**Kick-off: robot vacuum mop with dock**

Households with pets and mixed floors want floors vacuumed and mopped daily without touching dirt or dirty water more than about once a week. We will develop a robot vacuum mop and a dock that charges it, takes its dust, refills its water, and washes and dries whatever mops. It is a middle-priced product: cost matters, but so does a tidy look in a living room. Volume is 400,000 sets a year.

**Robot**
- Passes under furniture 110 mm off the floor, and turns round between legs 400 mm apart.
- Weighs no more than 4.5 kg.
- Drives at 0.25 m/s or more.
- Runs on 14.4 V at up to 60 W, for 3 h per charge in the quiet setting.
- Suction of at least 4,500 Pa at full power.
- Sweeps at least 30 mm beyond its body, for edges and corners.
- Holds 0.2 L of dirt and 50 ml of water between dock visits.
- Nothing wet may touch carpet with a 5 mm pile.

**Dock**
- Stands in a space 400 mm wide, 550 mm deep and 650 mm high, including anything the robot drives over.
- Holds at least 3.5 L of clean water, 3.5 L of waste water and 2 L of dust.
- Plugs into a 120 V household outlet with a detachable cord.

**Use and safety**
- Indoors, among hair, grit, spilt water and children. A leak must not reach mains parts, nor may fingers while the user empties or refills the dock.
- Household appliance safety to IEC 60335.
- Wearing and dirty items come out without tools where the user handles them weekly.

We are an appliance maker with our own plastics, metalworking, electronics and assembly departments, and suppliers for castings, machined and formed metal, rubber, textiles, motors and standard parts.

# The design

**1. What the targets load**

I design for a 3.8 kg robot, or 37 N. The dock's steepest rail rises 16.6 mm in 80 mm, about 11.7°, so climbing takes 37 × 0.203 = 7.5 N. A full clean tank weighs about 5.5 kg and hangs from the handle in its lid, so about 27 N pulls on the latch; if that slips in test, its hook must be deeper. The battery holds 14.4 V × 5.2 Ah = 75 Wh, so three hours allow an average of 25 W.

**2. A body that can turn between chair legs**

The body is round, 350 mm wide and 353 mm long with its bumper out. A square front of the same width would sweep corners better, but its corners lie 247 mm from the centre. It would need almost 500 mm to turn, and we have 400. A side brush of 70 mm radius reaches to about 30 mm from the corner instead.

The deck is at 79 mm. A lidar turret raises the top to 96.5 mm, still under the limit, and maps in the dark, which a camera can't.

**3. Keeping the roller on the floor**

A 40 mm finned TPE roller lifts dirt into a throat. Fixed to the chassis, it would lose the floor whenever the robot tilts. So its housing hinges 51 mm ahead of the roller, which can move about 2 mm down and 5 mm up. A TPE bellows with 7.5 mm folds joins the moving throat to the bin.

The blower draws through a pleated filter along the bin's back wall. The housing doesn't rock sideways, which saves a second hinge but costs contact on uneven boards.

**4. Mopping that the dock can wash**

A flat cloth would be simpler on the robot, but the dock would need its own moving scrubber. Two 130 mm turning pads wash themselves against fixed ribs in a tray.

One double-ended motor drives both through opposite-handed brass worms and 35-tooth acetal wheels. Two motors would add a part and its control.

The whole carrier slides on two posts. Springs and weight press it down with about 8 N. An eccentric with 4 mm throw raises it 7 mm from the floor and rests at dead centre, so it holds without power.

**5. Wheels that follow the floor**

Each 70 mm wheel hangs on a 52 mm arm that drops 27°, or 24 mm. The motor lies on the arm's pivot, so it turns but doesn't swing. A tension spring of about 14 N on a 27 mm lever gives 14 × 27 / 52 = 7 N at the tyre. If it gave more there than the load on the wheel, it would lift the body off the arms' upper stops and unload the pads.

**6. Torque needed and available**

Available figures are motor power over speed, times ratio, before losses unless stated.

| Axis | Needs | Has |
|---|---|---|
| Wheel | 3.8 N × 35 mm = 0.13 N m on the ramp; up to 18.5 N × 18 mm = 0.33 N m out of the dock's dips | 8.3 mN m × 56.3 = 0.47 N m |
| Roller | 0.07 N m, estimated | 15 mN m × 7.7 = 0.12 N m |
| Side brush | 0.03 N m, estimated | 1.6 mN m × 56.3 = 0.09 N m |
| Each pad | 0.15 N m, estimated | 16 mN m × 35 / 2 × 0.55 for worm losses = 0.15 N m |
| Pad lift | 13 N × 4 mm = 0.05 N m | 0.07 N m rated |

The pads have no margin beyond rated torque: their need has to be measured on wet floors, and above 0.15 N m they must get a stronger motor. The controller reads motor current and stops a jam. The roller runs on sealed ball bearings at both ends. Each wheel and pad shaft has one ball bearing and one sintered bush. Glass-filled nylon cases hold the gear centres.

**7. A tower, because depth is short**

Behind the wall of the robot's bay 79 mm is left, back wall included. The same tanks there, with their shorter side of 141 mm and a 3 mm wall, would make the dock 488 + 141 + 3 − 79 = 553 mm deep, over the limit. Slimmer ones would take the room of the pumps and dryer. I stack instead: robot bay at the bottom, dust bag and fan above it, tanks on top. The dock is 340 × 488 × 559 mm.

**8. Mains parts between two wet floors**

Pumps, dryer and tray stand at the bottom, where a leak would collect, so the supply, control board and 800 W dust fan go on a deck at 146 mm. The tanks' ports and the well's drains lie over a drip shield, which spills beside the boards, next to the hose holes. That still wets the mains deck, so the shield needs a spout that leads a leak down through it. Lower housing, frame, bag chamber, fan cover and shield are flame-retardant ABS. Taking off the bag cover opens a switch in the fan relay's coil circuit, and a grille guards the fan.

**9. Parking within millimetres**

The robot backs up two rails until its wheels drop into dips, tilted 6.7° nose down. There its plates press two sprung bronze contacts, a soft lip closes round its dust door, and a nozzle meets its water valve. Dust goes through a duct to a riser that fills the bag near its top.

An air pump draws waste water up by suction in the dirty tank. Floats in both tanks and a tray sensor stop the pumps. A 45 W heater and a small fan dry the pads.

**10. Bought parts, cables and hoses**

Motors, blower, lidar, sensors, battery, pumps, filter, bag, bearings and screws are bought. Plug-in looms leave the edges of a U-shaped board around the lidar; those for the rear run aft beside the bin. The robot's hoses stay at the rear, away from the board.

**Making 400,000 a year**

- Housings, tanks and ducts: injection moulded ABS or PC-ABS. They need draft, even walls and few side openings.
- Gears: moulded acetal. The worm wheels are also hobbed, because their teeth lean 5.1°.
- Motor pinions and worms: brass, turned, then hobbed or threaded, and bonded to the shafts.
- Contacts, charging plates and bumper spring: stamped from strip.
- Axles and caster stem: cold headed.
- Tyres and roller sleeve: moulded over their cores.
- Gaskets and cloths: die cut.

**Assembly and service**

1. Build wheel arms, brush unit, side gearbox and mop gearbox on the bench.
2. Drop them into the chassis from above, with the lift motor in place before the mop gearbox. Screw down the wheel housings over the arms, then hook on their springs through slots.
3. Add water tank, rear panel, blower, ducts, bin, board, lidar and looms, then the upper shell and bumper.
4. Fit bumper strip, battery, bottom cover, guard, side brush and pads from below.
5. In the dock, fit base, pumps, dryer and tray, then the frame, bag chamber, fan, boards and shield.
6. Hold the hood 120 mm above its seat, push on the hoses, and lower it.

Tanks, bin, bag, pads and strainer come out by hand. The battery needs six screws removed: five in the bottom cover and, until it snaps on, the side brush's.

**Check against the brief**

- 110 mm height: met, 96.5 mm. 400 mm turning gap: met, the body sweeps 366 mm as it turns about the middle of its axle; the flexible side brush reaches further.
- 4.5 kg: met, 3.8 kg.
- 0.25 m/s: met, 4,600 / 60 / 56.3 × 0.22 = 0.30 m/s.
- 60 W: missed at full power, where the rated loads add up to about 95 W, without the geared motors' losses. It holds only with the blower throttled. That leaves it at most 60 − 40 = 20 W of its 55 W, or about 5,500 × (20 / 55)^(2/3) = 2,800 Pa; may full power draw 95 W plus those losses instead?
- 3 h: missed at full brush and pad speed. It holds only at a 25 W average; at 60 W the pack lasts 1¼ h. Roller and pads alone take 0.07 × 130 + 2 × 0.15 × 21 / 0.55 = 20.6 W before motor losses, which leaves too little for blower, wheels and lidar. The quiet setting must slow both, at some cost in cleaning; if it still draws over 25 W in test, the pack needs cells of higher capacity.
- 4,500 Pa: to be tested with the blower at its 55 W, where I expect about 5,500; missed if 60 W must hold.
- 30 mm sweep: met toward a corner, 40 mm; missed straight out to the side, where the brush passes the body by only 7 mm. A 93 mm brush would cure that but catch in the roller and strike the tyre; is 7 mm enough along walls?
- 0.2 L dirt: the room is there, about 0.22 L before the filter; suction with the bin that full is to be tested. 50 ml water: met, about 62 ml.
- 5 mm carpet: to be tested. The pads lift 7 mm, so 7 − 5 = 2 mm stays free even if the wheels sink right through the pile; a nose that rides higher can use that up.
- Dock space: met when standing, 340 × 488 × 559 mm in 400 × 550 × 650 mm; a straight plug at the back has 62 mm. Missed for lifting out a tank under a closed top: its lid reaches 555 + 257 = 812 mm before its foot clears the hood's front. Is the space open above?
- Water, 3.5 L each: met, at least 4.2 L usable clean and about 3.9 L waste. That is about 0.6 L a day for a week; whether it is enough is to be tested. Dust, 2 L: met, about 2.2 L as drawn, though the bag is sold as 2.7 L.
- 120 V and detachable cord: met, with a C18 inlet.
- Leaks: missed until the drip shield has its spout, then to be tested. Fingers and IEC 60335: to be tested.
- Hair, grit and spilt water: not shown; hair at the brushes' bearings, grit in the wheel arms and water on the lid have to be tried.
- Charging, emptying, refilling, washing and drying: drawn, to be tested.
- Weekly items without tools: met for tanks, bin, filter, bag, pads, roller and strainer; missed for the side brush, which one screw holds. A snap fit on its drive must replace the screw.
- Cost: not costed; parts, tooling and assembly have to be priced.

Weak spots still open: tyre grip on a wet ramp is unproven, and the lifted pads must turn to help the robot up. Leaving the dips takes friction of about 18 / 30 = 0.6; if wet tyres give less, the dips must be shallower. The parked side brush's screw clears the rail by only about 1 mm, and its snap fit may hang no lower; if tolerances use that up, the rail must be cut lower there. The bumper's edge is 13 mm up, so higher sills stop the robot, and lower ones need testing. Reaching the dock's hoses means lifting the hood.

The model that follows doesn't have these changes yet. Its release waits for the leak path, the running time and the side brush. It also waits for your answers on power, on headroom and on sweeping along walls, and for the tests still open above.

design.py (build123d, millimetres) builds the pieces and their assembly, and ends with product, the parts list, where each made piece names the folder of its shop programs. Its other words: bodies: what moves as one, the first standing still; joins: how the copies of a body hold; joints: a tree, each at 0 in the pose drawn; stops: copies that meet at the end of a range; couples: gears, screws, belts and cables; followers: pushed along until they touch; rolls: how it runs on the floor; springs: their two ends; cables: drawn only; order: each copy with the way it comes from, and how far; show: about six seconds of the product at work; along: threaded on before the wire is fixed; beside: lies by the product; bends: pressed aside as the other moves; limbs: a latch, tab or flap that bends as part of its piece; yearly: how many are made in a year; spec: the ratings, loads, sizes and flows of such a product; drives: what moves each axis; tools: tool points with their payload. Part 1 of 5:

FILE: design.py
"""Robot vacuum and mop with its washing dock.

The robot's pieces have X forward, Y left and Z up from the floor under its centre.
The dock's pieces have its back on x = 0; it faces -x.
"""
import math
from functools import cache

from build123d import *


def polar(radius, angle, centre=(0, 0)):
    return centre[0] + radius * math.cos(math.radians(angle)), centre[1] + radius * math.sin(math.radians(angle))


def both(*points):
    """The points on the left, then their mirror images on the right."""
    return [(x, side * y) for side in (1, -1) for x, y in points]


# Moulding and fastening
WALL, DOCK_WALL, DRAFT = 2, 3, 0.6
SMALL, SCREW, LARGE = 2.2, 2.9, 3.5  # tapping screws
PILOT = {SMALL: 1.85, SCREW: 2.45, LARGE: 2.8}
BOSS = 8  # height of a floor boss

ROBOT_AT, HEADING = (-623, 657), -102

# Robot: body
RADIUS, HEIGHT, DECK = 175, 96.5, 79
SOLE, UNDER, FLOOR = 10, 16, 18  # bottom cover, chassis underside, chassis floor
CEILING, LINING, RECESS = DECK - WALL, 75.8, 76.8  # deck's underside at its fittings and elsewhere, floor under the lid
COVER_T = 2.6
LEAN = 0.0105  # the flanks' draft, mm per mm
SPLIT = -12  # where the skirt ends behind the bumper
SHELL_POSTS, POST_TOP = both((143, 68), (-52, 155), (-153, 60)), 68
COVER_SCREWS, COVER_SEAT = [*both((119, 63), (-38, 150)), (-28, 0)], 13
LID_CENTRE, LID_R, LID_FRONT = (-28, 0), 135, 22
LID_AXIS, LID_KNUCKLE, LID_OPEN = (26, 76.8), (55, 79), 68
TURRET, TURRET_D, TURRET_RIM = (58, 0), 68, 87.5
TURRET_LEGS = [polar(31, 120 * k, TURRET) for k in range(3)]
BUTTONS, KEY_BOARD_Z, KEY_BOARD_SCREWS = both((125, 14)), 68.4, both((125, 30))
KEY_WEB, KEY_ROOT = 1, 4  # the web is bonded in its middle, out to the roots of the keys' arms
DOOR, DOOR_STUDS = -131, [(-12, 64.5), (12, 64.5)]
GRILLE, GRILLE_ROWS, GRILLE_SPAN = DOOR + 270, [27 + 3.8 * k for k in range(11)], (-97.5, 18)  # cored square to the door
PANEL_HALF, PANEL_TOP, PANEL_TABS = 74, 70, both((-159, 38))
PLATE_ANGLE, PLATE_SIZE, PLATE_Z, PLATE_SEAT, PLATE_T = 17.3, (26, 18), 55.5, 173.7, 0.4
REFILL_Z, REAR_PANE_SEAT = 36.5, 170.5
TAIL_ROLLER, TAIL_ROLLER_D, TAIL_TOP = (-168, 0), 11.6, 22.7

# Robot: bumper, about its own centre
BUMPER_TRAVEL, BUMPER_R, BUMPER_FOOT, BUMPER_LIP, BUMPER_END = 3, 173.8, 15.7, 25, -10
BUMPER_SCREW_R, BUMPER_SCREW_ANGLES = 169, [side * a for side in (1, -1) for a in (13.5, 28.5, 56.3, 85.5)]
PANE_SIZE, PANE_Z, PANE_SEAT = (65, 28.5), 50, 167
SLOT_ANGLE, SLOT_X, SLOT_SIZE, SLOT_Z = -67, (43.6, 89.4), (48.4, 11.5), 50.5
LEAF_SEAT, LEAF_SIZE, LEAF_T, LEAF_Z = 163.7, (84, 7), 0.3, 22.5
LEAF_ROOT, LEAF_BEND, LEAF_PRELOAD = 5, 1.7, 5.7  # its wings begin here, sit bent so many degrees, and are made so many more
BUMP_SWITCHES = both((108, 105))
BUMPER_SWING, BUMPER_PIN, BUMPER_PIN_D = 0.45, 166.5, 3.6  # it swings so many degrees each way, about a pin under its nose

# Gears: one tooth form serves the wheel arms, the side brush and the roller; all run in grease
MODULE, BACKLASH, SHIFT = 0.6, 0.08, 0.3
PINION, GEAR, IDLER, ROLLER_GEAR = 12, 46, 30, 24  # teeth
FACE, PLANES, CASE_H = 3.5, (0.5, 4.3, 8.1), 12  # face width, the gears' levels, room in a case
ARM_FACES, ARM_PLANES = (5.5, 2.9, 2.4), (0.4, 6.2, 9.4)  # in the wheel arms the output stage has the widest face
ARM_PINION_Z = ARM_PLANES[2] + ARM_FACES[2] - FACE
SHAFTS, PINION_BORES, MOTOR_PITCH = (2, 2.3), (2.03, 2.33), (17, 16)  # the pinions are bonded to the motors' shafts
PIN_HOLE = 1.94  # for knurled pins of 2
PIN_SEAT, PIN_END, PIN_PLAY = 2.04, 1, 0.2  # a gear pin slips into case and cover, and is shut in behind this much wall, with this end play
PIN_FEET = (PIN_END - WALL, 0)  # the floors of the second and the first gear's pin holes
STAGE = MODULE * (PINION + GEAR) / 2
STAGE_RATIO = GEAR / PINION

# Robot: wheels and caster
TYRE_D, TYRE_W, TRACK, AXLE_X, TREADS = 70, 18, 240, -5, 22
ARM_L, ARM_Y, ARM_DROP = 3 * STAGE, 132.5, 27  # ARM_Y: the floor of the gear case
PIVOT = (AXLE_X + ARM_L, TYRE_D / 2)
ARM_TRAIN = [(ARM_L - k * STAGE, 0) for k in range(4)]
ARM_SCREWS = both((ARM_L + 11, 14.8), (24, 18.4))
SPRING_Y, SPRING_Z, SPRING_POST = 139, 62, -38
WELL_X, WELL_Y, WELL_TOP = (-45, 66), (106, 151), 74.3
WELL_FEET = [(-12, 155), (30, 155), (-48.5, 143), (69.5, 110)]
SPRING_LEVER, SPRING_ENDS = SPRING_Z - PIVOT[1], (SPRING_POST + 2, PIVOT[0] - 2.5)
DROP_SWITCH, DROP_SWITCH_Z = (34.5, 120.5), 60.5  # the arm presses it in the last 3 mm of the wheel's drop
SWITCH_PIVOT, SWITCH_HOLES, SWITCH_TRAVEL = (1.48, -5.4), [(7, -3.25), (7, 3.25)], 8.5  # of a D2F microswitch and its lever
CASTER, CASTER_TRAIL, CASTER_D, CASTER_ROOF = (135, 0), 9.5, 26, 32
AXLE_PROFILE = [(0, 0), (2.2, 0), (2.5, 0.5), (2.5, 8.5), (3.4, 8.5, 0.2), (3.4, 10, 0.2), (2.5, 10), (2.5, 35), (2.2, 35.5), (0, 35.5)]
STEM_PROFILE = [(0, -1.4), (3.3, -1.4, 0.2), (3.3, 0), (2, 0), (2, 15.1), (1.6, 15.1), (1.6, 15.75), (2, 15.75), (2, 17.2), (1.7, 17.5), (0, 17.5)]
CLIFFS, CLIFF_SIZE = both((147, 48), (73.5, 137.5)), (22, 9)
CARPET, STUD = (131, -36), (-48, 0)

# Robot: brushes
ROLLER, ROLLER_D, ROLLER_Y, FINS = (21, 20), 40, (-89, 79), 6
DRIVE_SQUARE, DRIVE_PLAY, DRIVE_HUB = 7, 0.45, (-5, 3)  # the roller's square, and the ends of its socket in the gear
TUNNEL_R, TUNNEL_RIM, TUNNEL_Y = 21.5, 8, (-91, 82)
THROAT_Y, THROAT_SIZE, THROAT_SLOPE, THROAT_WAIST, THROAT_END = -4, (60, 16), 28, 24, 30.5
FOLD_DEPTH, FOLD_SKIN = 7.5, 0.6  # the bellows' folds are deep and thin, so that the brush floats by its own weight
FLOAT_AXIS, FLOAT_ARM_Y, FLOAT = (72, 24), 77, (-2, 6)  # the floor holds the brush 2 degrees off its lower stop
FLOAT_CLAMPS = both((79, 83))
ROLLER_TRAIN = [(0, 0), (4.19, 15.65), (1.24, 27.9), (-14.7, 34.88)]  # roller, idler, reduction, motor
ROLLER_CASE_SCREWS, ROLLER_CASE_MOUNTS = [(12.2, 2.5), (4, 45.6), (-11.5, 13.5)], [(19.5, 18.5), (-21, 18)]
GUARD_LATCHES, GUARD_TABS, GUARD_TUFTS = (-48, 40), (-57, -21, 15, 51), (-69, -28, 20, 61)
SCRAPER_LIP = [(-3.2, 0), (0, 0), (3.5, -3.1), (2.8, -4), (-0.5, -1.2), (-3.2, -1.2)]
SIDE_BRUSH, SIDE_BRUSH_R, SIDE_BRUSH_TURN = (95, -112), 70, -12
SIDE_TRAIN = [(0, 0), (9.22, 14.76), (18.44, 29.51), (35.84, 29.51)]  # from the brush to the motor
SIDE_CASE_SCREWS, SIDE_CASE_MOUNTS = [(-15, -10), (26.3, 9.7), (33, 44.3)], [(-11, 19), (20.5, -2.5)]

# Robot: mop
PADS, PAD_D, CLOTH_T, LIFT = both((-91, 65.5)), 130, 5, 7
WORM_MODULE, WORM_TEETH, WORM_D, WORM_L, WORM_BORE, WORM_PLAY = 0.8, 35, 9, 14, 3.03, 0.06
WORM_FACE, WORM_LEAD = 4, math.degrees(math.atan(WORM_MODULE / WORM_D))  # the wheels' teeth lean by the worms' lead angle
SINK = 1  # how much further the carrier can go down than the floor lets it, so that its springs press the pads
MOP_Z, MAGNET_Z = FLOOR + SINK, FLOOR + SINK + 10
WORM_X, WORM_Z, WORM_BUSH_Y = PADS[0][0] - (WORM_MODULE * WORM_TEETH + WORM_D) / 2, MOP_Z + 16, 77
MOP_SCREWS, GUIDES, GUIDE_TOP = both((-120, 45), (-97, 85), (-98.5, 30)), both((-87, 41)), WORM_Z + 20
CAM_AXIS, CAM_D, CAM_THROW, CAM_CLAMP = (-84, 31), 14, (LIFT + SINK) / 2, (-75.5, 20)
CAM_TURN = round(math.degrees(math.acos(1 - SINK / CAM_THROW)), 1)  # from its lowest to where it takes up the carrier
NOZZLES = both((-128, 54))
LIFT_FLAG, LIFT_SENSOR_SCREW = (-85, -14), (-77, -22)  # the flag breaks the sensor's beam in the last 1 mm of the lift
MOP_MOTOR_FRONT, MOP_MOTOR_SCREWS = -19, [(s * MOTOR_PITCH[1] / 2, 0) for s in (1, -1)]

# Robot: air, water and electrics
BIN_X, BIN_Y, BIN_Z = (-69, -23), (-92, 80), (21, 72)
BIN_CATCHES, BIN_PORT, FLAP_STUDS = ((1, 40), (-1, -54)), (-63.3, -40.5, 25, 56), (-35.5, 40.5)  # side and y of each catch; x and z of the emptying port and its flap
FLAP_SPAN, FLAP_HALF, FLAP_SEAT = (-29.2, 3.5), 16.7, BIN_Y[0] + 1.5  # the flap lies sunk, so that it slides past the gasket
FILTER_X, FILTER_Y, FILTER_TOP = (-58.5, -49.5), (-43, 67), 69.5  # the filter stands along the bin's back wall
BIN_INLET_Z = ROLLER[1] + (ROLLER[0] - BIN_X[1]) * math.tan(math.radians(THROAT_SLOPE))
BLOWER, DUCT_Z, DUCT_SCREWS = (-76, 116), (56, 71), [(-108, 102), (-65, 149)]
EMPTYING = [[(-71, -95.7), (-101, -98), (-127, -111.5)], [(-29, -95.7), (-29, -104.5), (-42.5, -104.5), (-46.6, -108.3), (-46.6, -118), (-96.5, -138.7)]]  # the two walls of the emptying duct
EMPTYING_TOP, EMPTYING_FACE, EMPTYING_MOUTH = 60, -94.45, (-65.3, -31, 23.3, 57.7)
EMPTYING_GASKET = [(EMPTYING_MOUTH[1] - EMPTYING_MOUTH[0] + 2 * lip, EMPTYING_MOUTH[3] - EMPTYING_MOUTH[2] + 2 * lip) for lip in (3, 0)]
TANK_X, TANK_HALF, TANK_TOP, TANK_SCREWS = (-152, -128), 40, 66, both((-140, 45.5))
OVERFLOW, OVERFLOW_TOP = (-140, 27), 62
PUMP, SPEAKER = (-133.5, -76), (-134.5, 78)
PUMP_D, DOCK_PUMP_D, BOOT_T, SOCKET_H = 22, 27, 2.2, 12
BAY_X, BAY_HALF, BAY_ROOF = (53, 99), 72.5, 53
PLUG_WELL = (99.3, 119, 22, 52)  # the pack is plugged in from below, through this shaft beside its bay
BOARD_Z, BOARD_SCREWS = 57, both((76, 97), (122, 14), (88, 60))
LIDAR_Z, LIDAR_SCREWS = 60, both((59, 39), (89, 26))
OBSTACLE_SCREWS, WALL_SENSOR_SCREW = both((155, 31)), (70.5, -124)

# Dock: tower
DOCK_HALF, DOCK_HEIGHT, DOCK_DEPTH, DOCK_FRONT = 170, 559, 488, -247
FRONT_R, CORNER_R, BACK_R, FLUTES, FLUTE_W = 1000, 24, 12, 11, 26.8
SEAM, SHOULDER, BAY_TOP, CHEEK = 283, 498, 143, -176.5
DOCK_FLOOR, BASE_TOP, FRAME_Z = 6, 31, 146
LED = (133.5, 523)
VENT_COLUMNS, VENT_PITCH, VENT_Z = [-44 + 5.3 * k for k in range(7)], 9.7, 211
INLET = (60, 215)
DOCK_FEET = both((-25, 110), (-235, 140))
FRAME_POSTS, BASE_SCREWS = both((-20, 148), (-58, 130)), both((-238, 152), (-125, 148))
BASE_SEAT = 6.5  # the base's screws are sunk to here, clear of the floor

# Dock: bay and ramp
BAY, BAY_R = (-264, 0), 181
DOCKED_AXLE, DOCKED_TILT = (-259.2, 57.7), 6.7  # x and z of the docked robot's axle; it stands nose down, its wheels in the dips
PORT_ANGLE, PORT_Y, PORT_Z, PORT_SIZE, PORT_SEAL, DUCT_FOOT = 49.5, 137.8, 82, (46, 47), (60, 62), 57
CONTACTS, CONTACT_ROOT, CONTACT_TOP, CONTACT_T, CONTACT_R = both(polar(201, PLATE_ANGLE, BAY)), 130, 100, 0.4, 1.6  # each faces its plate squarely
CONTACT_LEG, CONTACT_NOSE, CONTACT_WINDOW_Y = -9, -33.4, 54.5  # from its screw; the leg hangs behind the bay's wall and is the spring
BEACON, PEG = (-70, 0), 6  # PEG: from a single screw to the peg that clocks its piece
NOZZLE_Z, DRAIN_Z, DRAIN_X = 78, 49, -100
AIR_OUTLET, TRAY_SENSOR = (30, 63), (-83.5, 0)  # y and z where the air pump blows off, over the tray
BASINS, TRAY_FLOOR, TRAY_SEAT = both((-170, 65.5)), 16, BASE_TOP - WALL
BANK = (-294, -250)  # foot and top of the slope that leads up to the tray
RAMP_JOINT, RAMP_HALF, RAIL_Y, RAMP_TONGUES, TONGUE_Z = -262, 167.5, (107, 135), (-60, 60), DOCK_FLOOR + 2.2

# Dock: inside
CHAMBER_X, CHAMBER_Y, CHAMBER_TOP, BAG_SPIGOT = (-226, -75), (-30, 158), 280, (-110, 124)
BAG, BAG_Z, RISER_FOOT, RISER_Z = (-150, 64), 153.6, FRAME_Z + DOCK_WALL + 1.5, 240
COVER_SWITCH, COVER_SWITCH_Z, COVER_PRESS = (-222, -80), 157, 7  # the bag cover holds its lever pressed by so many degrees
COVER_STOPS = (-150.2, 28)  # seen from the front: two ribs in the bag cover, which bear on the chamber beside its gasket
MOUTH, MOUTH_SIZE, GASKET_LIPS = (-64, 213.5), (162, 121), (3.2, -1.2)
CHAMBER_FEET = [(-71, -5), (-71, 140), (-214, -34)]
BULKHEAD_Y, BULKHEAD_T, LIP_Z = -162.5, 4.2, CHAMBER_TOP - 2.7  # with the bag cover off, this wall and its lip shut off the mains parts
FAN, FAN_D, FAN_Y = (-135, 210), 110, (-133, -33)  # x and z of its axis
FAN_GRILLE_D, FAN_SLOT, FAN_SEAL = 58, 4.5, (82, 60)
FAN_COVER_FEET = [(-203, -60), (-203, -130), (-67, -135), (-67, -42)]
WELL_FLOOR, WELL_POSTS, ROOF_POSTS = 302, both((-56, 100)), both((-180, 100))
SUMP, WELL_DRAINS, BARB_Z = 2, both((-47, 14)), 291
HOSE_BORES = (4, 7)  # of the clean water and air hoses, and of the waste hose
HOOD_SCREWS = both((-100, 159), (-22, 120))
SUPPLY, SUPPLY_HOLES = (-36, 50), [(-36 + x, 50 + y) for x in (-22.25, 22.25) for y in (-34.95, 34.95)]
CONTROL, CONTROL_HOLES = (-32, -40), [(-32 + x, -40 + y) for x in (-20, 20) for y in (-42, 42)]
SHIELD_POSTS, SHIELD_Z = both((-14, 97)), 232
DOCK_PUMPS, DOCK_VALVE, VALVE_EARS = [(-48, 77), (-44, 110)], (-18, 80), both((0, 15))
DRYER_FEET, HEATER, DRYER_BLOWER = [(-55, 55), (-15, 55)], (-38, -20), (-38, -82)

# Dock: tanks
TANKS, TANK_SIZE, TANK_RIM, TANK_LID_TOP = both((-121, 79.5)), (164, 141), 535, 555
SEAL_LIPS, STANDPIPE_L, PIPE_SEAT = (0.5, -2.7), 201, (9, 27)
CLEAN_PORTS, DIRTY_PORTS = [(62, -40)], [(-62, 0), (-62, -40)]  # suction, then inlet; all lie over the drip shield
LEVEL_FLOATS, LEVEL_FLOAT_SIZE, LEVEL_TRAVEL, STOP_H = [(60, 0, WELL_FLOOR + 4), (*DIRTY_PORTS[0], 482)], (30, 13.4, 14), 10, 3
TANK_HINGE, LATCH_HINGE, LATCH_W = (-74.2, 534.5), (74.5, 550), 48  # y and z, from the tank's middle

# ---------------------------------------------------------------- sketches and features


def bearing_of(a, b):
    return math.degrees(math.atan2(b[1] - a[1], b[0] - a[0]))


def radial(angle, centre=(0, 0)):
    """A sketch plane that looks outward at that angle: x runs round, y is the height, z the radius."""
    return Plane((*centre, 0), (*polar(1, angle + 90), 0), (*polar(1, angle), 0))


def poly(*corners):
    """An outline through corners (x, y) or (x, y, radius)."""
    points, runs = [Vector(c[:2]) for c in corners], []
    for k, corner in enumerate(corners):
        here = points[k]
        if len(corner) < 3 or not corner[2]:
            runs.append([here])
            continue
        back, on = (points[k - 1] - here).normalized(), (points[(k + 1) % len(points)] - here).normalized()
        half = math.radians(back.get_angle(on)) / 2
        reach = corner[2] / math.tan(half)
        runs.append([here + back * reach, here + (back + on).normalized() * corner[2] * (1 / math.sin(half) - 1), here + on * reach])
    edges = []
    for run, following in zip(runs, runs[1:] + runs[:1]):
        if len(run) == 3:
            edges.append(Edge.make_three_point_arc(*run))
        if (following[0] - run[-1]).length > 1e-6:
            edges.append(Edge.make_line(run[-1], following[0]))
    face = Face(Wire(edges))
    return face if face.normal_at().Z > 0 else -face


def rect(x0, x1, y0, y1, r=0):
    return poly((x0, y0, r), (x1, y0, r), (x1, y1, r), (x0, y1, r))


def panel(centre, width, height, r=0, turn=0):
    return Pos(*centre) * Rot(0, 0, turn) * rect(-width / 2, width / 2, -height / 2, height / 2, r)


def disc(centre, d):
    return Pos(*centre) * Face(Wire.make_circle(d / 2))


def discs(centres, d):
    return [disc(c, d) for c in centres]


def ring(centre, outer, inner):
    return disc(centre, outer) - disc(centre, inner)


def strip(a, b, width):
    """A slot from a to b with round ends."""
    return hull(a, width, b, width)


def hull(a, first, b, second):
    """The outline round two circles of these diameters."""
    line, side = bearing_of(a, b), math.degrees(math.acos((first - second) / 2 / math.dist(a, b)))
    near, far = [polar(first / 2, line + t, a) for t in (side, 180, -side)], [polar(second / 2, line + t, b) for t in (-side, 0, side)]
    return Face(Wire([Edge.make_three_point_arc(*near), Edge.make_line(near[2], far[0]), Edge.make_three_point_arc(*far), Edge.make_line(far[2], near[0])]))


def hexagon(flats):
    return poly(*(polar(flats / math.sqrt(3), 60 * k) for k in range(6)))


def sector(inner, outer, first, last, centre=(0, 0)):
    arcs = [[polar(r, a, centre) for a in (first, (first + last) / 2, last)] for r in (outer, inner)]
    return Face(Wire([Edge.make_three_point_arc(*arcs[0]), Edge.make_line(arcs[0][2], arcs[1][2]),
                      Edge.make_three_point_arc(*arcs[1][::-1]), Edge.make_line(arcs[1][0], arcs[0][0])]))


def merged(*outlines):
    return outlines[0].fuse(*outlines[1:]).faces()[0]


def drawn(sketch, z0, z1, taper=DRAFT, on=Plane.XY):
    """The sketch extruded from z0 to z1, narrowing on the way by its draft."""
    faces = [f for s in (sketch if isinstance(sketch, list) else [sketch]) for f in s.faces()]
    solids = []
    for face in faces:
        solid = extrude(Pos(0, 0, z0) * face, abs(z1 - z0), (0, 0, z1 - z0), mode=Mode.PRIVATE).solid()
        if taper:
            walls = [f for f in solid.faces() if f.bounding_box(optimal=False).size.Z > abs(z1 - z0) / 2]
            solid = solid.draft(walls, Plane((0, 0, z0), z_dir=(0, 0, z1 - z0)), taper)
        solids.append(on.location * solid)
    return solids


def turned(*profile, at=(0, 0), arc=(0, 360)):
    """A profile of (radius, z) corners, revolved about an upright axis."""
    solid = revolve(Plane.XZ * poly(*profile), Axis.Z, arc[1] - arc[0], mode=Mode.PRIVATE).solid()
    return Pos(*at) * Rot(0, 0, arc[0]) * solid


def across(sketch, y0, y1):
    """A sketch of (x, z), extruded from y0 to y1."""
    return drawn(sketch, -y0, -y1, 0, Plane.XZ)


def pad(sketch, z0, z1, taper=DRAFT, on=Plane.XY):
    add(drawn(sketch, z0, z1, taper, on))


def pocket(sketch, z0, z1, taper=DRAFT, on=Plane.XY):
    cut(drawn(sketch, z0, z1, taper, on))


def cut(tools):
    add(tools, mode=Mode.SUBTRACT)


def holes(centres, d, z0, z1, on=Plane.XY):
    """Cored holes; the long ones have draft."""
    pocket(discs(centres, d), z0, z1, 0.55 if abs(z1 - z0) > 4 * d else 0, on)


def bosses(centres, z0, z1, screw=SCREW, floor=None):
    """Screw bosses from z0 to z1, with a pilot hole down to floor."""
    pad(discs(centres, 2.1 * screw + 0.02 * abs(z1 - z0)), z0, z1)
    holes(centres, PILOT[screw], z1, z0 if floor is None else floor)


def posts(centres, under, z1, screw=SCREW):
    """Tall screw posts that rise from a floor, cored from its underside."""
    root = 2.1 * screw + 1.4 + 0.021 * (z1 - under)
    pad(discs(centres, root), under, z1)
    cut(drawn(discs(centres, root - 3.6), under, z1 - 3.4 * screw) + drawn(discs(centres, PILOT[screw]), z1, z1 - 3.4 * screw, 0))


def feet(centres, z0, screw=SCREW):
    """Hollow feet that fit over the bosses of the piece below and locate on them."""
    pad(discs(centres, 2.1 * screw + 4.4), z0, z0 + BOSS + WALL)
    cut(drawn(discs(centres, 2.1 * screw + 0.7), z0, z0 + BOSS) + drawn(discs(centres, screw + 0.3), z0 + BOSS, z0 + BOSS + WALL, 0))


def pull_stud(at, z0, z1):
    """A soft stud for a hole of 3, whose head is pulled through the wall."""
    return turned((0, z0), (1.55, z0), (1.55, z1), (2.1, z1), (1.2, z1 - 1.8), (0, z1 - 1.8), at=at)


def teeth(count, shift=0.0, module=MODULE):
    """An involute spur outline of 20 degrees, with a tooth on +x."""
    pitch, pressure = module * count / 2, math.radians(20)
    base, tip, root = pitch * math.cos(pressure), pitch + module * (1 + shift), pitch - module * (1.25 - shift)
    involute = lambda a: math.tan(a) - a
    thick = module * (math.pi / 2 + 2 * shift * math.tan(pressure)) - BACKLASH
    half = lambda r: math.degrees(thick / 2 / pitch + involute(pressure) - involute(math.acos(min(base / r, 1))))
    start = base if base > root + 0.1 else root
    flank, edges = (start, (start + tip) / 2, tip), []
    for k in range(count):
        a, b = 360 * k / count, 360 * (k + 1) / count
        edges += [Edge.make_three_point_arc(*(polar(r, a - half(r)) for r in flank)),
                  Edge.make_line(polar(tip, a - half(tip)), polar(tip, a + half(tip))),
                  Edge.make_three_point_arc(*(polar(r, a + half(r)) for r in flank[::-1]))]
        gap = [polar(start, a + half(start)), polar(root, a + half(start)), polar(root, b - half(start)), polar(start, b - half(start))]
        edges += [Edge.make_line(p, q) for p, q in zip(gap, gap[1:]) if math.dist(p, q) > 1e-6]
    return Face(Wire(edges))


def phases(centres, meshes, first=0):
    """The turn of each gear of a train that puts its teeth in its neighbour's gaps."""
    turns = [first]
    for a, b, (here, there) in zip(centres, centres[1:], meshes):
        line = bearing_of(a, b)
        turns.append(line + 180 + 180 / there - (turns[-1] - line) * here / there)
    return turns


# ---------------------------------------------------------------- robot: skin


def flank(radius):
    """The drafted drum that has this radius at the skirt's lower edge."""
    return turned((0, 0), (radius + LEAN * UNDER, 0), (radius - LEAN * (100 - UNDER), 100), (0, 100))


def slab(x0, x1, y0=-400, y1=400, z0=-10, z1=600):
    return Solid.make_box(x1 - x0, y1 - y0, z1 - z0, Plane((x0, y0, z0)))


def lid_outline(grow=0.0):
    front = poly((-200, -150), (2 + grow, -150), (LID_FRONT + grow, -80, 200), (LID_FRONT + grow, 80, 200), (2 + grow, 150), (-200, 150))
    outline = (disc(LID_CENTRE, 2 * (LID_R + grow)) & front).face()
    outline = outline.fillet_2d(14 + grow, [v for v in outline.vertices() if abs(v.Y) > 120])
    return (outline - disc(TURRET, 84 - 2 * grow)).face()


def lid_pin_slots():
    """The two half bearings of each lid pin: one open upward, one open downward."""
    x, z = LID_AXIS
    up = [slab(x - 1.05, x + 1.05, *sorted((s * (LID_KNUCKLE[1] + 0.3), s * (LID_KNUCKLE[1] + 5))), z - 1.05, DECK + 1) for s in (1, -1)]
    down = [slab(x - 1.05, x + 1.05, *sorted((s * (LID_KNUCKLE[1] + 5), s * (LID_KNUCKLE[1] + 23))), 73, z + 1.05) for s in (1, -1)]
    return up + down


def grille_slots():
    return drawn([panel((x, z), 12.4, 1.9) for x in (-83, -68, -53) for z in GRILLE_ROWS], 143, 180, 0, radial(GRILLE))


def grille_zone(grow=0.0):
    return drawn(rect(GRILLE_SPAN[0] - grow, GRILLE_SPAN[1] + grow, 24, 68), 130, 182, 0, radial(GRILLE))[0]


def door_openings():
    rebate = drawn(panel((0, 46.5), 42, 43, 4), 165, 180, 0, radial(DOOR))[0] - flank(RADIUS - 1.6)
    return [rebate.solid(), *drawn([panel((0, 42), 31, 27, 3), *discs(DOOR_STUDS, 3)], 165, 180, 0, radial(DOOR))]


def panel_opening(gap=0.0):
    half, top = PANEL_HALF + gap, PANEL_TOP + gap
    return drawn(poly((-half - 0.6, UNDER - 1), (half + 0.6, UNDER - 1), (half, top, 6), (-half, top, 6)), 150, 180, 0, radial(180))[0]


def make_upper_shell():
    top_r, inner = RADIUS - LEAN * (DECK - UNDER), RADIUS - 3
    x, z = LID_AXIS
    with BuildPart() as shell:
        skirt = turned((0, LINING), (inner - LEAN * (LINING - UNDER), LINING, 2), (inner, UNDER), (RADIUS, UNDER), (top_r, DECK, 5), (0, DECK))
        add(skirt & slab(-200, SPLIT))
        ledge = turned((0, LINING), (160.9, LINING), (160.9, 74.4), (167.8, 74.4), (167.8, 76.4), (162.9, 76.4), (162.9, DECK, 0.8), (0, DECK))
        add(ledge & slab(SPLIT, 200))
        add((flank(inner + 1) - flank(171)) & drawn(sector(160, 180, DOOR - 9, DOOR + 9), DECK - 3.5, 22)[0])  # behind the door
        pad([merged(lid_outline(2.7), sector(150, 171.5, 167, 193))], CEILING + 1, RECESS - WALL, 0)
        pad([rect(x - 3.3, x + 3.3, *sorted((s * (LID_KNUCKLE[0] - 2), s * (LID_KNUCKLE[1] + 25)))) for s in (1, -1)], CEILING + 1, 74.4)
        pocket([disc(TURRET, 69), strip(*BUTTONS, 20)], LINING - 0.1, CEILING, 0)
        finger_notch = sector(150, 180, 168, 192) - rect(-180, -166, -3, 3)
        pocket([lid_outline(0.7), finger_notch], DECK + 1, RECESS, 0)
        pocket([rect(7.5, x + 2.7, *sorted((s * (LID_KNUCKLE[0] - 0.3), s * (LID_KNUCKLE[1] + 0.3)))) for s in (1, -1)], DECK + 1, 73)
        cut(lid_pin_slots())
        pocket([rect(BIN_X[0] - 1, BIN_X[1] + 1, BIN_Y[0] - 2, BIN_Y[1] + 1, 5), disc(TURRET, 56), *discs(BUTTONS, 13), *discs(TURRET_LEGS, 2.5)], DECK + 1, 73, 0)
        pocket([ring(TURRET, 79, 72), sector(163, 164, 95, 167), sector(163, 164, 193, 265)], DECK + 1, DECK - 0.6, 0)
        cut([turned((RADIUS - 0.7 - LEAN * (h - UNDER), h - 0.95), (180, h - 0.95), (180, h + 0.95), (RADIUS - 0.7 - LEAN * (h - UNDER), h + 0.95), arc=(100, 150)) & grille_zone() for h in GRILLE_ROWS])
        cut([*grille_slots(), *door_openings(), panel_opening(0.2)])
        for centres, screw, end in ((SHELL_POSTS, SCREW, POST_TOP), (KEY_BOARD_SCREWS + BUMP_SWITCHES, SMALL, KEY_BOARD_Z + 1.6)):  # screw bosses
            pad(discs(centres, 2.2 * screw), CEILING + 0.5, end)
            pocket(discs(centres, PILOT[screw]), end, CEILING + 0.2)
    return shell.part


def lid_pin_holes(side):
    return drawn(disc(LID_AXIS, PIN_HOLE), LID_KNUCKLE[1] - 7, LID_KNUCKLE[1] + 3, 0, Plane.XZ) if side < 0 else [s.mirror(Plane.XZ) for s in lid_pin_holes(-1)]


def make_lid():
    x, z = LID_AXIS
    with BuildPart() as lid:
        pad(lid_outline(), CEILING, DECK, 0)
        fillet(lid.faces().sort_by(Axis.Z)[-1].edges(), 0.5)
        knuckle = merged(disc(LID_AXIS, 4.4), poly((8, DECK), (8, CEILING), (LID_FRONT - 2, CEILING - 1.4), (x, CEILING - 1.4), (x, DECK)))
        add([s for y in (LID_KNUCKLE[0], -LID_KNUCKLE[1]) for s in drawn(knuckle, y, y + LID_KNUCKLE[1] - LID_KNUCKLE[0], 0, Plane.XZ)])
        cut(lid_pin_holes(1) + lid_pin_holes(-1))
    return lid.part


def make_turret_cap():
    r = TURRET_D / 2
    legs = [(x - TURRET[0], y) for x, y in TURRET_LEGS]
    with BuildPart() as cap:
        add(turned((0, HEIGHT), (r - 0.2, HEIGHT, 2), (r, TURRET_RIM), (r - 1.8, TURRET_RIM), (r - 2, HEIGHT - WALL), (0, HEIGHT - WALL)))
        pad(discs(legs, 4.8), HEIGHT - 1, DECK)
        holes(legs, PILOT[SMALL], DECK, HEIGHT - 3)
    return cap.part


def make_keypad():
    with BuildPart() as keys:
        pad(strip(*BUTTONS, 18), CEILING, CEILING - KEY_WEB, 0)
        pocket([panel(at, 12, 3, 1) for at in both((BUTTONS[0][0], KEY_ROOT + 1.5))], CEILING - KEY_WEB, CEILING, 0)  # each key springs on two arms
        pad(discs(BUTTONS, 12.6), CEILING, DECK + 0.2, 0)
        pocket(discs(BUTTONS, 10), CEILING - KEY_WEB, DECK - 1.2, 1)
        pad(discs(BUTTONS, 2.8), DECK - 1, CEILING - 1.75, 1)  # over the switches
    return keys.part


def bumper_band(*profile):
    """A profile run round the front half, and straight on to the bumper's ends."""
    turn, face = 90 - DRAFT, Plane.XZ * poly(*profile)
    tail = extrude(Rot(0, 0, turn) * face, 20, (*polar(1, turn + 90), 0), mode=Mode.PRIVATE).solid()
    return (turned(*profile, arc=(-turn, turn)) + [tail, tail.mirror(Plane.XZ)]) & slab(BUMPER_END, 200)


def bumper_flank(inset):
    return flank(BUMPER_R - inset + LEAN * (BUMPER_LIP - UNDER))


def front_recess(grow=0.0):
    outline = poly((-58.5 - 1.7 * grow, 66 + grow, 5 + grow), (-41 - 0.7 * grow, 31 - grow, 5 + grow), (41 + 0.7 * grow, 31 - grow, 5 + grow), (58.5 + 1.7 * grow, 66 + grow, 5 + grow))
    floor = poly((PANE_SEAT - grow, -34), (PANE_SEAT - grow, 34), (160 - grow, 67), (190, 67), (190, -67), (160 - grow, -67))
    return (drawn(outline, 180, 155, 2, radial(0))[0] & drawn(floor, 20, 75, 0)[0]).solid()


def front_opening():
    return drawn(panel((0, PANE_Z), PANE_SIZE[0] - 6, PANE_SIZE[1] - 6, 2), 160, 180, 0, radial(0))


def wall_slot():
    return drawn(rect(*SLOT_X, SLOT_Z - SLOT_SIZE[1] / 2, SLOT_Z + SLOT_SIZE[1] / 2, 4.5), 135, 180, 0, radial(-90))


def make_bumper():
    top_r, inner = BUMPER_R - LEAN * (DECK - BUMPER_LIP), BUMPER_R - 2.8
    screws = [polar(BUMPER_SCREW_R, a) for a in BUMPER_SCREW_ANGLES]
    with BuildPart() as bumper:
        add(bumper_band((inner, BUMPER_FOOT), (RADIUS, BUMPER_FOOT), (RADIUS - 0.1, BUMPER_LIP - 1.5), (BUMPER_R, BUMPER_LIP), (top_r, DECK, 5),
                        (164.5, DECK), (164.5, CEILING + 0.1), (inner - LEAN * (CEILING - BUMPER_FOOT), CEILING - 0.2, 2.2)))
        add(front_recess(2.1) & bumper_flank(1))
        cut([front_recess(), *front_opening(), *wall_slot()])
        pad([merged(disc(polar(BUMPER_SCREW_R, a), 4.7), panel(polar(BUMPER_SCREW_R + 2, a), 3, 2, 0, a)) for a in BUMPER_SCREW_ANGLES], BUMPER_LIP, BUMPER_FOOT)
        pocket(discs(screws, PILOT[SMALL]), BUMPER_FOOT, BUMPER_LIP - 2, 0)
        pad([panel((y, 60), 1.8, 7) for _, y in BUMP_SWITCHES], 136, 122, on=radial(0))  # flags for the bumper switches
    return bumper.part


def make_bumper_strip():
    screws = [polar(BUMPER_SCREW_R, a) for a in BUMPER_SCREW_ANGLES]
    with BuildPart() as band:
        add(bumper_band((164.6, BUMPER_FOOT), (164.6, BUMPER_FOOT - 2.8), (RADIUS - 1.6, BUMPER_FOOT - 2.8), (RADIUS, BUMPER_FOOT - 1), (RADIUS, BUMPER_FOOT)))
        holes(screws, 2.5, BUMPER_FOOT, BUMPER_FOOT - 3)
        holes(screws, 4.8, BUMPER_FOOT - 3, BUMPER_FOOT - 1.3)
        pad(disc((BUMPER_PIN, 0), BUMPER_PIN_D), BUMPER_FOOT, FLOOR + 0.2, 0)  # runs in a slot of the chassis
    return band.part


def make_front_window():
    with BuildPart() as pane:
        pad(panel((0, 0), *PANE_SIZE, 3.5), 0, 1.6, 0)
    return pane.part


def make_rear_window():
    with BuildPart() as pane:
        pad(panel((0, 0), 46, 17.5, 3), 0, 1.6, 0)
    return pane.part


def make_wall_window():
    with BuildPart() as pane:
        add(drawn(panel((0, SLOT_Z), SLOT_SIZE[0] + 7, SLOT_SIZE[1] + 5, 7), 160, 180, 0, radial(0))[0] & (bumper_flank(2.9) - bumper_flank(4.1)))
        add(drawn(panel((0, SLOT_Z), SLOT_SIZE[0] - 0.2, SLOT_SIZE[1] - 0.2, 5.2), 160, 180, 0, radial(0))[0] & (bumper_flank(0.6) - bumper_flank(3.2)))
    return pane.part


def make_bumper_spring():
    length, width = LEAF_SIZE
    tip = polar(length / 2 - LEAF_ROOT, LEAF_BEND, (LEAF_ROOT, 0))
    under = [(-tip[0], tip[1]), (-LEAF_ROOT, 0), (LEAF_ROOT, 0), tip]
    with BuildPart() as leaf:
        add(across(poly(*under, *((x, z + LEAF_T) for x, z in under[::-1])), -width / 2, width / 2))
        holes([(0, 0)], 2.5, 0, LEAF_T)
    return leaf.part


def panel_tab_holes():
    return drawn(discs(PANEL_TABS, 3.2), FLOOR + BOSS + 3, FLOOR + BOSS - 1, 0)


def make_rear_panel():
    back, tab = radial(180), FLOOR + BOSS
    with BuildPart() as rear:
        add((flank(RADIUS) - flank(RADIUS - 2.2)) & panel_opening() & slab(-200, 0, z0=UNDER))
        backs = drawn(panel((0, PLATE_Z), 64, 26, 5), 176, REAR_PANE_SEAT - WALL, 12, back) + drawn(panel((0, 33.5), 58.5, 20.5, 3), 176, 164, 2, back)
        tabs = drawn([panel((y, tab + 1), 10, 2.2) for _, y in PANEL_TABS], 171, 155, on=back)
        add([s & flank(RADIUS - 1) for s in backs + tabs])
        pocket(panel((0, PLATE_Z), 58, 22, 5), 176, REAR_PANE_SEAT, 12, back)
        pocket(panel((0, 33.5), 54, 16, 1.5), 176, 166, 2, back)
        pad(disc((0, REFILL_Z), 13.6), 165.5, 173.5, 2, back)
        cut(drawn(disc((0, REFILL_Z), 11.9), 176, 168, 18, back) + drawn([disc((0, REFILL_Z), 6), panel((0, PLATE_Z), 40, 13, 2)], 176, 163, 0, back))
        pocket(poly((-176, -13), (-173.4, -6.3), (-168, -6.3), (-168, 6.3), (-173.4, 6.3), (-176, 13)), UNDER - 1, TAIL_TOP, 0)
        for side in (1, -1):
            pocket(panel((0, PLATE_Z), PLATE_SIZE[0] + 2.2, PLATE_SIZE[1] + 2.2, 4), PLATE_SEAT + 2.3, PLATE_SEAT, 20, radial(180 + side * PLATE_ANGLE))
        pocket([panel((s * 51.2, PLATE_Z + k * 9.7), 8, 1.6) for s in (1, -1) for k in (1, -1)], 176, 160, 0, back)
        cut(panel_tab_holes())
    return rear.part


def make_tail_roller():
    with BuildPart() as roller:
        pad(ring((0, 0), TAIL_ROLLER_D, 4.2), FLOOR, TAIL_TOP - 0.3)
        pocket(ring((0, 0), TAIL_ROLLER_D - 2.8, 6.6), FLOOR, TAIL_TOP - 1.8, 0)
    return roller.part


def make_charging_plate():
    half, t = PLATE_SIZE[1] / 2 + 1, PLATE_T
    with BuildPart() as plate:
        pad(panel((0, 0), *PLATE_SIZE, 3), 0, t, 0)
        tabs = poly((-half, -5), (-half + t, -5), (-half + t, 0, 0.5), (half - t, 0, 0.5), (half - t, -5), (half, -5), (half, t, 0.5 + t), (-half, t, 0.5 + t))
        pad(tabs, -2, 2, 0, Plane.YZ)  # solder tabs
    return plate.part


def make_emptying_door():
    with BuildPart() as door:
        add(drawn(panel((0, 46.5), 41.2, 42.2, 3.6), 165, 180, 0, radial(0))[0] & (flank(RADIUS) - flank(RADIUS - 1.6)))
        add([radial(0).location * pull_stud(at, 173.3, 169.85) for at in DOOR_STUDS])
    return door.part


def wheel_slots(gap=0.0):
    slot = poly((47 + gap, 109.5 - gap, 3), (47 + gap, 144 + gap, 6), (36, 148.6 + gap, 6), (-18.8 - 4 * gap, 148.6 + gap, 4), (-18.8 - 4 * gap, 134 + gap), (-38.5 - gap, 134 + gap, 3), (-38.5 - gap, 109.5 - gap, 3))
    return [slot, -slot.mirror(Plane.XZ)]


def cliff_outlines(gap=0.0):
    return [panel(c, CLIFF_SIZE[0] + 2 * gap, CLIFF_SIZE[1] + 2 * gap, 1, bearing_of((0, 0), c) + 90) for c in CLIFFS]


def pad_bay(grow=0.0):
    return merged(*discs(PADS, PAD_D + 6 + 2 * grow), disc((-67, 0), 20 + 2 * grow), rect(-250, -88 + grow, -200, 200))


def cover_body(rise=0.0):
    return turned((0, SOLE + rise), (150, SOLE + rise), (171.5 + rise, 14 + 1.19 * rise), (171.5 + rise, UNDER + rise), (0, UNDER + rise))


def make_bottom_cover():
    with BuildPart() as cover:
        add(cover_body())
        pocket(pad_bay(), SOLE - 1, UNDER + 1, 1)
        cut(cover_body(COVER_T) - drawn(pad_bay(1.8), SOLE - 1, UNDER + 3, 1))
        pocket(rect(SPLIT, 200, -200, 200) - disc((0, 0), 326), SOLE, UNDER + 1, 0)
        pad(discs(COVER_SCREWS, 9.4), SOLE + 1.9, COVER_SEAT + 1.5, 0)
        cut(drawn(discs(COVER_SCREWS, 6.2), SOLE - 1, COVER_SEAT, 0) + drawn(discs(COVER_SCREWS, 3.2), SOLE, UNDER, 0))
        brush = poly((47.5, 105.2, 2), (-16.5, 105.2, 2), (-16.5, 85), (-20.5, 85, 2), (-20.5, -94, 2), (-16.5, -94), (-16.5, -105.2, 2), (40.5, -105.2), (47.5, -91))
        pocket([brush, *wheel_slots(), *cliff_outlines(0.2), disc(CASTER, 48), disc(CARPET, 15), disc(SIDE_BRUSH, 33)], SOLE - 1, UNDER, 0)
        pocket(rect(54, 85, -50, 50, 3), SOLE - 1, SOLE + 0.3, 0)  # seat of the type label
        slits = [sector(160.5, 161.6, *sorted((s * 14, s * 23))) for s in (1, -1)]
        pocket([*slits, sector(21, 23.5, -80, -20, SIDE_BRUSH)], SOLE - 1, UNDER, 0)
    return cover.part


def make_screw_plug():
    with BuildPart() as plug:
        add(turned((0, SOLE - 0.8), (3.6, SOLE - 0.8, 0.4), (3.6, SOLE), (3.2, SOLE), (3.2, COVER_SEAT - 1.2), (2.6, COVER_SEAT - 1.2), (2.6, SOLE + 0.3), (0, SOLE + 0.3)))
    return plug.part


# ---------------------------------------------------------------- dock: skin


def tower_plan(inset=0.0, back=0.0, lean=0.0):
    """The tower seen from above, with its bowed front; lean narrows it toward the front."""
    half = DOCK_HALF - inset
    sides = poly((back - inset, -half), (back - inset, half), (-300, half - lean), (-300, lean - half))
    plan = (sides & disc((DOCK_FRONT + FRONT_R, 0), 2 * (FRONT_R - inset))).face()
    plan = plan.fillet_2d(CORNER_R - inset, [v for v in plan.vertices() if v.X < -200 and abs(v.Y) > 100])
    return plan if back else plan.fillet_2d(BACK_R - inset, [v for v in plan.vertices() if v.X > -20])


def side_view(*corners, half=200):
    return drawn(poly(*corners), -half, half, 0, Plane.XZ)[0]


def hood_profile(drop=0.0):
    return side_view((-260, 270), (10, 270), (10, SHOULDER - drop), (-144 - drop / 2, SHOULDER - drop, 12 + drop), (-187 - drop / 2, DOCK_HEIGHT - drop, 12 - drop), (-260, DOCK_HEIGHT - drop))


def hood_body(inset=0.0):
    plan = tower_plan(inset)
    if not inset:
        step = math.degrees(FLUTE_W / FRONT_R)
        plan = (plan - discs([polar(FRONT_R + 68.7, 180 + step * (k - (FLUTES - 1) / 2), (DOCK_FRONT + FRONT_R, 0)) for k in range(FLUTES)], 139.7)).face()
    return drawn(plan, SEAM + 0.6 - inset, DOCK_HEIGHT + 5, 0.55)[0]


def led_slot():
    return drawn(panel((-LED[0], LED[1]), 3, 12, 1.4), 226, 250, 0, radial(180))


def hood_openings():
    x, half = TANKS[0][0], TANK_SIZE[0] / 2
    return (drawn(rect(x - half - 10.5, 10, -161.5, 161.5, 14), DOCK_HEIGHT + 1, SHOULDER)
            + drawn(rect(x - half - 1.5, x + half + 1.5, -151.5, 151.5, 14), SHOULDER + 1, SHOULDER - 4, 0))


def make_upper_housing():
    with BuildPart() as hood:
        add(hood_body() & hood_profile())
        cut(hood_body(3.3) & hood_profile(DOCK_WALL))
        cut(hood_openings() + led_slot())
        bosses(HOOD_SCREWS, SHOULDER - 2, SHOULDER - 14, LARGE, SHOULDER - DOCK_WALL)
    return hood.part


def make_status_light():
    with BuildPart() as lens:
        pad(panel((0, 0), 2.9, 11.9, 1.35), 0, 3.6, 0)
        pad(panel((0, 0), 6, 16, 1.5), 0, -1.5, 0)
    return lens.part


def housing_body(inset=0.0):
    half = DOCK_HALF - inset
    front = RAMP_JOINT - 2.4 - 10 * inset
    return drawn(poly((front, -half), (-inset, -half, BACK_R - inset), (-inset, half, BACK_R - inset), (front, half)), SEAM + inset, DOCK_FLOOR - DOCK_WALL + inset, 0.55)[0]


def vent_holes():
    small = [(x, VENT_Z + VENT_PITCH * k) for x in VENT_COLUMNS[::6] for k in range(-5, 6) if abs(k) < 5]
    large = [(x, VENT_Z + VENT_PITCH * (k + c % 2 / 2)) for c, x in enumerate(VENT_COLUMNS) if 0 < c < 6 for k in range(-5 - c % 2, 6)]
    return drawn(discs(small, 2) + discs(large, 3.2), 160, 175, 0, Plane.XZ)


def inlet_opening():
    return drawn(panel(INLET, 27.4, 19.8, 2), -8, 5, 0, Plane.YZ)


def make_lower_housing():
    under = DOCK_FLOOR - DOCK_WALL
    with BuildPart() as housing:
        add(housing_body())
        cut(housing_body(DOCK_WALL))
        cut(side_view((CHEEK + 1.3, 290), (CHEEK - 1.3, 42, 12), (-229, 35, 6), (-239, 24.5, 8), (-270, 22.5), (-270, 290)))
        cut(vent_holes() + inlet_opening())
        add(drawn(discs(FRAME_POSTS, 13.5), under + 1, FRAME_Z - 3) + drawn(discs(FRAME_POSTS, 9.08), FRAME_Z - 3, FRAME_Z, 0))  # posts that end in a pilot
        cut(drawn(discs(FRAME_POSTS, 9), under, FRAME_Z - 12) + drawn(discs(FRAME_POSTS, PILOT[LARGE]), FRAME_Z, FRAME_Z - 12, 0.55))
        pad([pump_socket(c, DOCK_PUMP_D) for c in DOCK_PUMPS], DOCK_FLOOR - 1, DOCK_FLOOR + SOCKET_H)
        bosses(DRYER_FEET + dryer_screws() + shifted(VALVE_EARS, DOCK_VALVE), DOCK_FLOOR - 1, DOCK_FLOOR + BOSS, floor=DOCK_FLOOR - 1)
        pad(discs(BASE_SCREWS, 13), DOCK_FLOOR - 1, BASE_SEAT + DOCK_WALL)
        cut(drawn(discs(BASE_SCREWS, 8), under, BASE_SEAT) + drawn(discs(BASE_SCREWS, 3.8), under, BASE_SEAT + DOCK_WALL, 0))
    return housing.part


def dryer_screws():
    return [(HEATER[0] + x, HEATER[1]) for x in (-21, 21)] + [(DRYER_BLOWER[0] + k * 23, DRYER_BLOWER[1] + k * 23) for k in (-1, 1)]


def chamber_mouth(grow=0.0):
    """The mouth of the bag chamber, seen from the front."""
    return panel(MOUTH, MOUTH_SIZE[0] + 2 * grow, MOUTH_SIZE[1] + 2 * grow, 6 + grow)


def band_body(inset=0.0):
    top, bottom = SEAM - 0.3 - inset, BAY_TOP + inset
    plan = tower_plan(inset, CHEEK - 1.9 + 6 * inset, 1.4)
    return drawn(plan, SEAM + 1, BAY_TOP - 1, 0.55)[0] & side_view((-170, top + 0.2), (-250, top - 0.55), (-250, bottom + 0.55), (-170, bottom - 0.2))

def bag_cover_relief():
    return drawn(poly((CHAMBER_X[0], -161), (-170, -164), (-170, 164), (CHAMBER_X[0], 161)), SEAM + 1, SEAM - 5, 0)


def make_bag_cover():
    with BuildPart() as cover:
        add(band_body())
        cut(band_body(2.6))
        cut(bag_cover_relief())
        plug = drawn(chamber_mouth(0.1) - chamber_mouth(-2.5), 246, -CHAMBER_X[0] - 4, on=radial(180))
        blade = drawn(panel((-COVER_SWITCH[1] - 5, COVER_SWITCH_Z), 2, 8), 246, -COVER_SWITCH[0] - 1.36, 0.55, radial(180))  # presses the cover switch
        stops = drawn([panel((y, MOUTH[1]), 1.8, MOUTH_SIZE[1]) for y in COVER_STOPS], 246, -CHAMBER_X[0] - 3, 0.55, radial(180))  # they take the fan's pull, and spare the switch
        add([s & band_body(1.2) for s in plug + blade + [rib - chamber_body() - bulkhead() for rib in stops]])
    return cover.part


def wheel_dips(grow=0.0):
    """They keep the docked robot against its contacts and seals."""
    x, z = DOCKED_AXLE
    drum = across(disc((x, z + 1.5), TYRE_D + 3 + 2 * grow), -150, 150)[0]
    return [drum & drawn(panel((x, s * TRACK / 2), 90, TYRE_W + 7 + 2 * grow), 45, 10, 3)[0] for s in (1, -1)]


def pad_level(x):
    """The height of the docked robot's pads over this place."""
    tilt = math.radians(DOCKED_TILT)
    return DOCKED_AXLE[1] - TYRE_D / 2 / math.cos(tilt) + (x - DOCKED_AXLE[0]) * math.tan(tilt)


def apron(drop=0.0):
    """All that lies under the surface of base and ramp: the middle floor, two wheel rails and two shoulders."""
    top, end = BASE_TOP - drop, -60
    toe = [(-495, -5), (-495, 0.4 - drop), (-474, 3.4 - drop), (-390, 6 - drop)]
    floor = side_view(*toe, (BANK[0] + drop / 2, 8 - drop, 10 + drop), (BANK[1] + drop / 2, top, 7 - drop), (end, top), (end, -5))
    rail = side_view((-480, -5), (-480, 2 - drop), (-375, 10 - drop, 200), (-295, 26.6 - drop, 90), (-262, 28.5 - drop, 60), (-232, top, 30), (end, top), (end, -5))  # it passes under the docked robot's side brush
    shoulder = side_view((-480, -5), (-355, 10.5 - drop, 200), (-285, 21.5 - drop, 100), (-239 + drop / 2, 24.5 - drop, 8 + drop), (-228 + drop / 2, top, 7 - drop), (end, top), (end, -5))
    inner, outer = RAIL_Y[0] + drop * 0.7, RAIL_Y[1] - drop * 0.7
    rail &= drawn(poly((inner - 17, -6), (outer + 17, -6), (outer - 3, 37), (inner + 3, 37)), -500, 0, 0, Plane.YZ)[0]
    sides = [rail.solid(), (shoulder & slab(-500, 0, 120, 200)).solid()]
    whole = (floor & slab(-500, 0, -122, 122)) + side_view(*toe, (BANK[0] + drop / 2, 8 - drop), (BANK[0] + drop / 2, -5)) + sides + [s.mirror(Plane.XZ) for s in sides]
    return whole - wheel_dips(drop)


def ramp_plan(inset=0.0):
    tip, half, notch = -DOCK_DEPTH + inset, RAMP_HALF - inset, 30 + inset
    return poly((RAMP_JOINT - 0.2 - inset, -half), (RAMP_JOINT - 0.2 - inset, half), (tip, half, 62 - inset), (tip, notch, 10 - inset), (-442 + inset, notch, 29 + inset),
                (-442 + inset, -notch, 29 + inset), (tip, -notch, 10 - inset), (tip, -half, 62 - inset))


def ramp_rear_notch():
    return drawn(rect(RAMP_JOINT - 6, RAMP_JOINT + 25, -160, 160), -1, DOCK_FLOOR + 0.2)[0]


def make_ramp():
    with BuildPart() as ramp:
        add(apron())
        slats = [rect(x, x + 3, *sorted((s * 109, s * (158 if -460 < x < -395 else 132)))) for x in range(-476, -280, 8) for s in (1, -1)]
        add(Compound(drawn(slats, 1, 40, 0)) & (Pos(0, 0, 0.7) * apron()))
        add(drawn(ramp_plan(), 0, 45), mode=Mode.INTERSECT)
        ribs = drawn([rect(-400, -255, y - 1.2, y + 1.2) for y in (-120, -40, 40, 120)], 34, 0)
        cut((apron(2.5) & drawn(ramp_plan(2.5), -1, 45)[0]) - ribs)
        cut(ramp_rear_notch())
        for y in RAMP_TONGUES:  # snap tongues under the base
            tongue = ((-2, 0), (21, 0), (21, 1.5), (17, 3.3), (16.3, 3.3), (15, 2), (-2, 2))
            pad(poly(*shifted(tongue, (RAMP_JOINT, TONGUE_Z))), y - 7, y + 7, 0, Plane.XZ)
    return ramp.part


def tray_plan(inset=0.0):
    plan = (disc(BAY, 2 * (BAY_R + 0.7 - inset)) & strip((-162, -64), (-162, 64), 168 - 2 * inset)).face()
    return plan.fillet_2d(30 - inset, [v for v in plan.vertices() if v.X > -180 and abs(v.Y) > 100])


def base_notches():
    return drawn([rect(RAMP_JOINT - 2, RAMP_JOINT + 5, y - 7.4, y + 7.4) for y in RAMP_TONGUES], DOCK_FLOOR - 1, TONGUE_Z + 3.6)


def base_plan(inset=0.0):
    return poly((RAMP_JOINT + 0.2 + inset, inset - 164.1), (-72 - inset, inset - 164.1), (-72 - inset, -56 - inset), (-110, -56 - inset), (-110, 56 + inset), (-72 - inset, 56 + inset),
                (-72 - inset, 164.1 - inset), (RAMP_JOINT + 0.2 + inset, 164.1 - inset))


def base_openings():
    """The opening for the tray, and the finger notch under its edge."""
    return drawn(tray_plan(4.6), BASE_TOP + 1, DOCK_FLOOR - 1) + drawn(rect(-257, -235, -22, 22, 6), BASE_TOP + 1, 18)


def make_base():
    with BuildPart() as base:
        add(apron() & drawn(base_plan(), DOCK_FLOOR, 45)[0])
        cut(apron(2.5) & drawn(base_plan(2.5), DOCK_FLOOR - 1, 45)[0])
        add(drawn(tray_plan(-2.5), BASE_TOP, TRAY_SEAT - 2.2)[0] & apron(1) & drawn(base_plan(1), DOCK_FLOOR, 45)[0])
        cut(drawn(tray_plan(-0.3), BASE_TOP + 1, TRAY_SEAT) + base_openings() + base_notches())  # the tray's flange lies flush, so that nothing catches on it
        add([s & apron(1) for s in drawn([rect(RAMP_JOINT + 11.9, RAMP_JOINT + 15, y - 10, y + 10) for y in RAMP_TONGUES], BASE_TOP, TONGUE_Z + 2.05)])  # the ramp's tongues catch behind these
        add([s & apron(1) for s in drawn(discs(BASE_SCREWS, 8), BASE_TOP, BASE_SEAT + DOCK_WALL)])
        add(Compound(drawn(discs(BASE_SCREWS, PILOT[LARGE]), DOCK_FLOOR, BASE_TOP, 0.55)) & apron(2.5), mode=Mode.SUBTRACT)
    return base.part


def tray_ribs():
    return [(polar(12, side * a, c), polar(r, side * a, c)) for c, side in zip(BASINS, (1, -1)) for a, r in ((-8, 56), (112, 56), (235, 52))]


def make_wash_tray():
    under_pads = lambda drop: side_view((-250, 0), (-80, 0), (-80, pad_level(-80) - drop), (-250, pad_level(-250) - drop))
    with BuildPart() as tray:
        pad(tray_plan(), TRAY_SEAT, BASE_TOP, 0)
        pad(tray_plan(5), TRAY_SEAT, TRAY_FLOOR - WALL, 1)
        pocket(tray_plan(7), BASE_TOP, TRAY_FLOOR, 1)
        rim = drawn([sector(BAY_R - 1.3, BAY_R + 0.6, a, b, BAY) for a, b in ((-50, -16), (-7, -3), (3, 7), (16, 50))], BASE_TOP - 1, 56, 0.55)
        add(Compound(rim) & side_view((-145, TRAY_SEAT), (-60, TRAY_SEAT), (-60, 55), (-113, 55), (-145, BASE_TOP)))
        add([s & under_pads(0.6) for s in drawn([strip(a, b, 10) for a, b in tray_ribs()], TRAY_FLOOR - 1, 45, 2)])
        cut([s & under_pads(0.6 + WALL) for s in drawn([strip(a, b, 6) for a, b in tray_ribs()], TRAY_FLOOR - WALL, 45, 2)])
        studs = [(a[0] + (b[0] - a[0]) * k / 7, a[1] + (b[1] - a[1]) * k / 7) for a, b in tray_ribs() for k in range(8)]
        add([drawn(disc(c, 3), pad_level(c[0]) - 1.2, pad_level(c[0]) + 0.8, 8)[0] for c in studs])
    return tray.part


def strainer_slots():
    return drawn([rect(-126, -116, 3.4 * k - 0.8, 3.4 * k + 0.8) for k in range(-3, 4)], TRAY_FLOOR - 1, TRAY_FLOOR + 10)


def make_strainer():
    with BuildPart() as strainer:
        pad(rect(-124, -91.5, -17, 17, 4), TRAY_FLOOR, BASE_TOP + 2)
        pocket(rect(-122.2, -93.3, -15.2, 15.2, 2.2), TRAY_FLOOR, BASE_TOP)
        cut(strainer_slots())
        holes([(DRAIN_X, 0)], 11.1, BASE_TOP, BASE_TOP + 2)
    return strainer.part


def drain_bores():
    return drawn(disc((DRAIN_X, 0), 7), TRAY_FLOOR, DRAIN_Z + 2.5, 0.55), drawn(disc((0, DRAIN_Z), 4.5), DRAIN_X, -76, 0, Plane.YZ)


def make_drain_tube():
    with BuildPart() as drain:
        add(turned((0, TRAY_FLOOR + 2), (5.5, TRAY_FLOOR + 2), (5.5, DRAIN_Z + 4.5, 3), (0, DRAIN_Z + 4.5), at=(DRAIN_X, 0)))
        pad(disc((0, DRAIN_Z), 8), DRAIN_X, -79.5, 0, Plane.YZ)  # plugs into the socket in the bay's wall
        cut([s for bore in drain_bores() for s in bore])
    return drain.part


def make_drain_socket():
    with BuildPart() as socket:
        add(turned((4.3, -6), (5.45, -6), (5.45, 0), (7, 0), (7, 2.4), (4, 2.4), (4, 11.5), (2.25, 11.5), (2.25, 0.5), (3.7, 0.5), (3.7, -4.8)))
    return socket.part
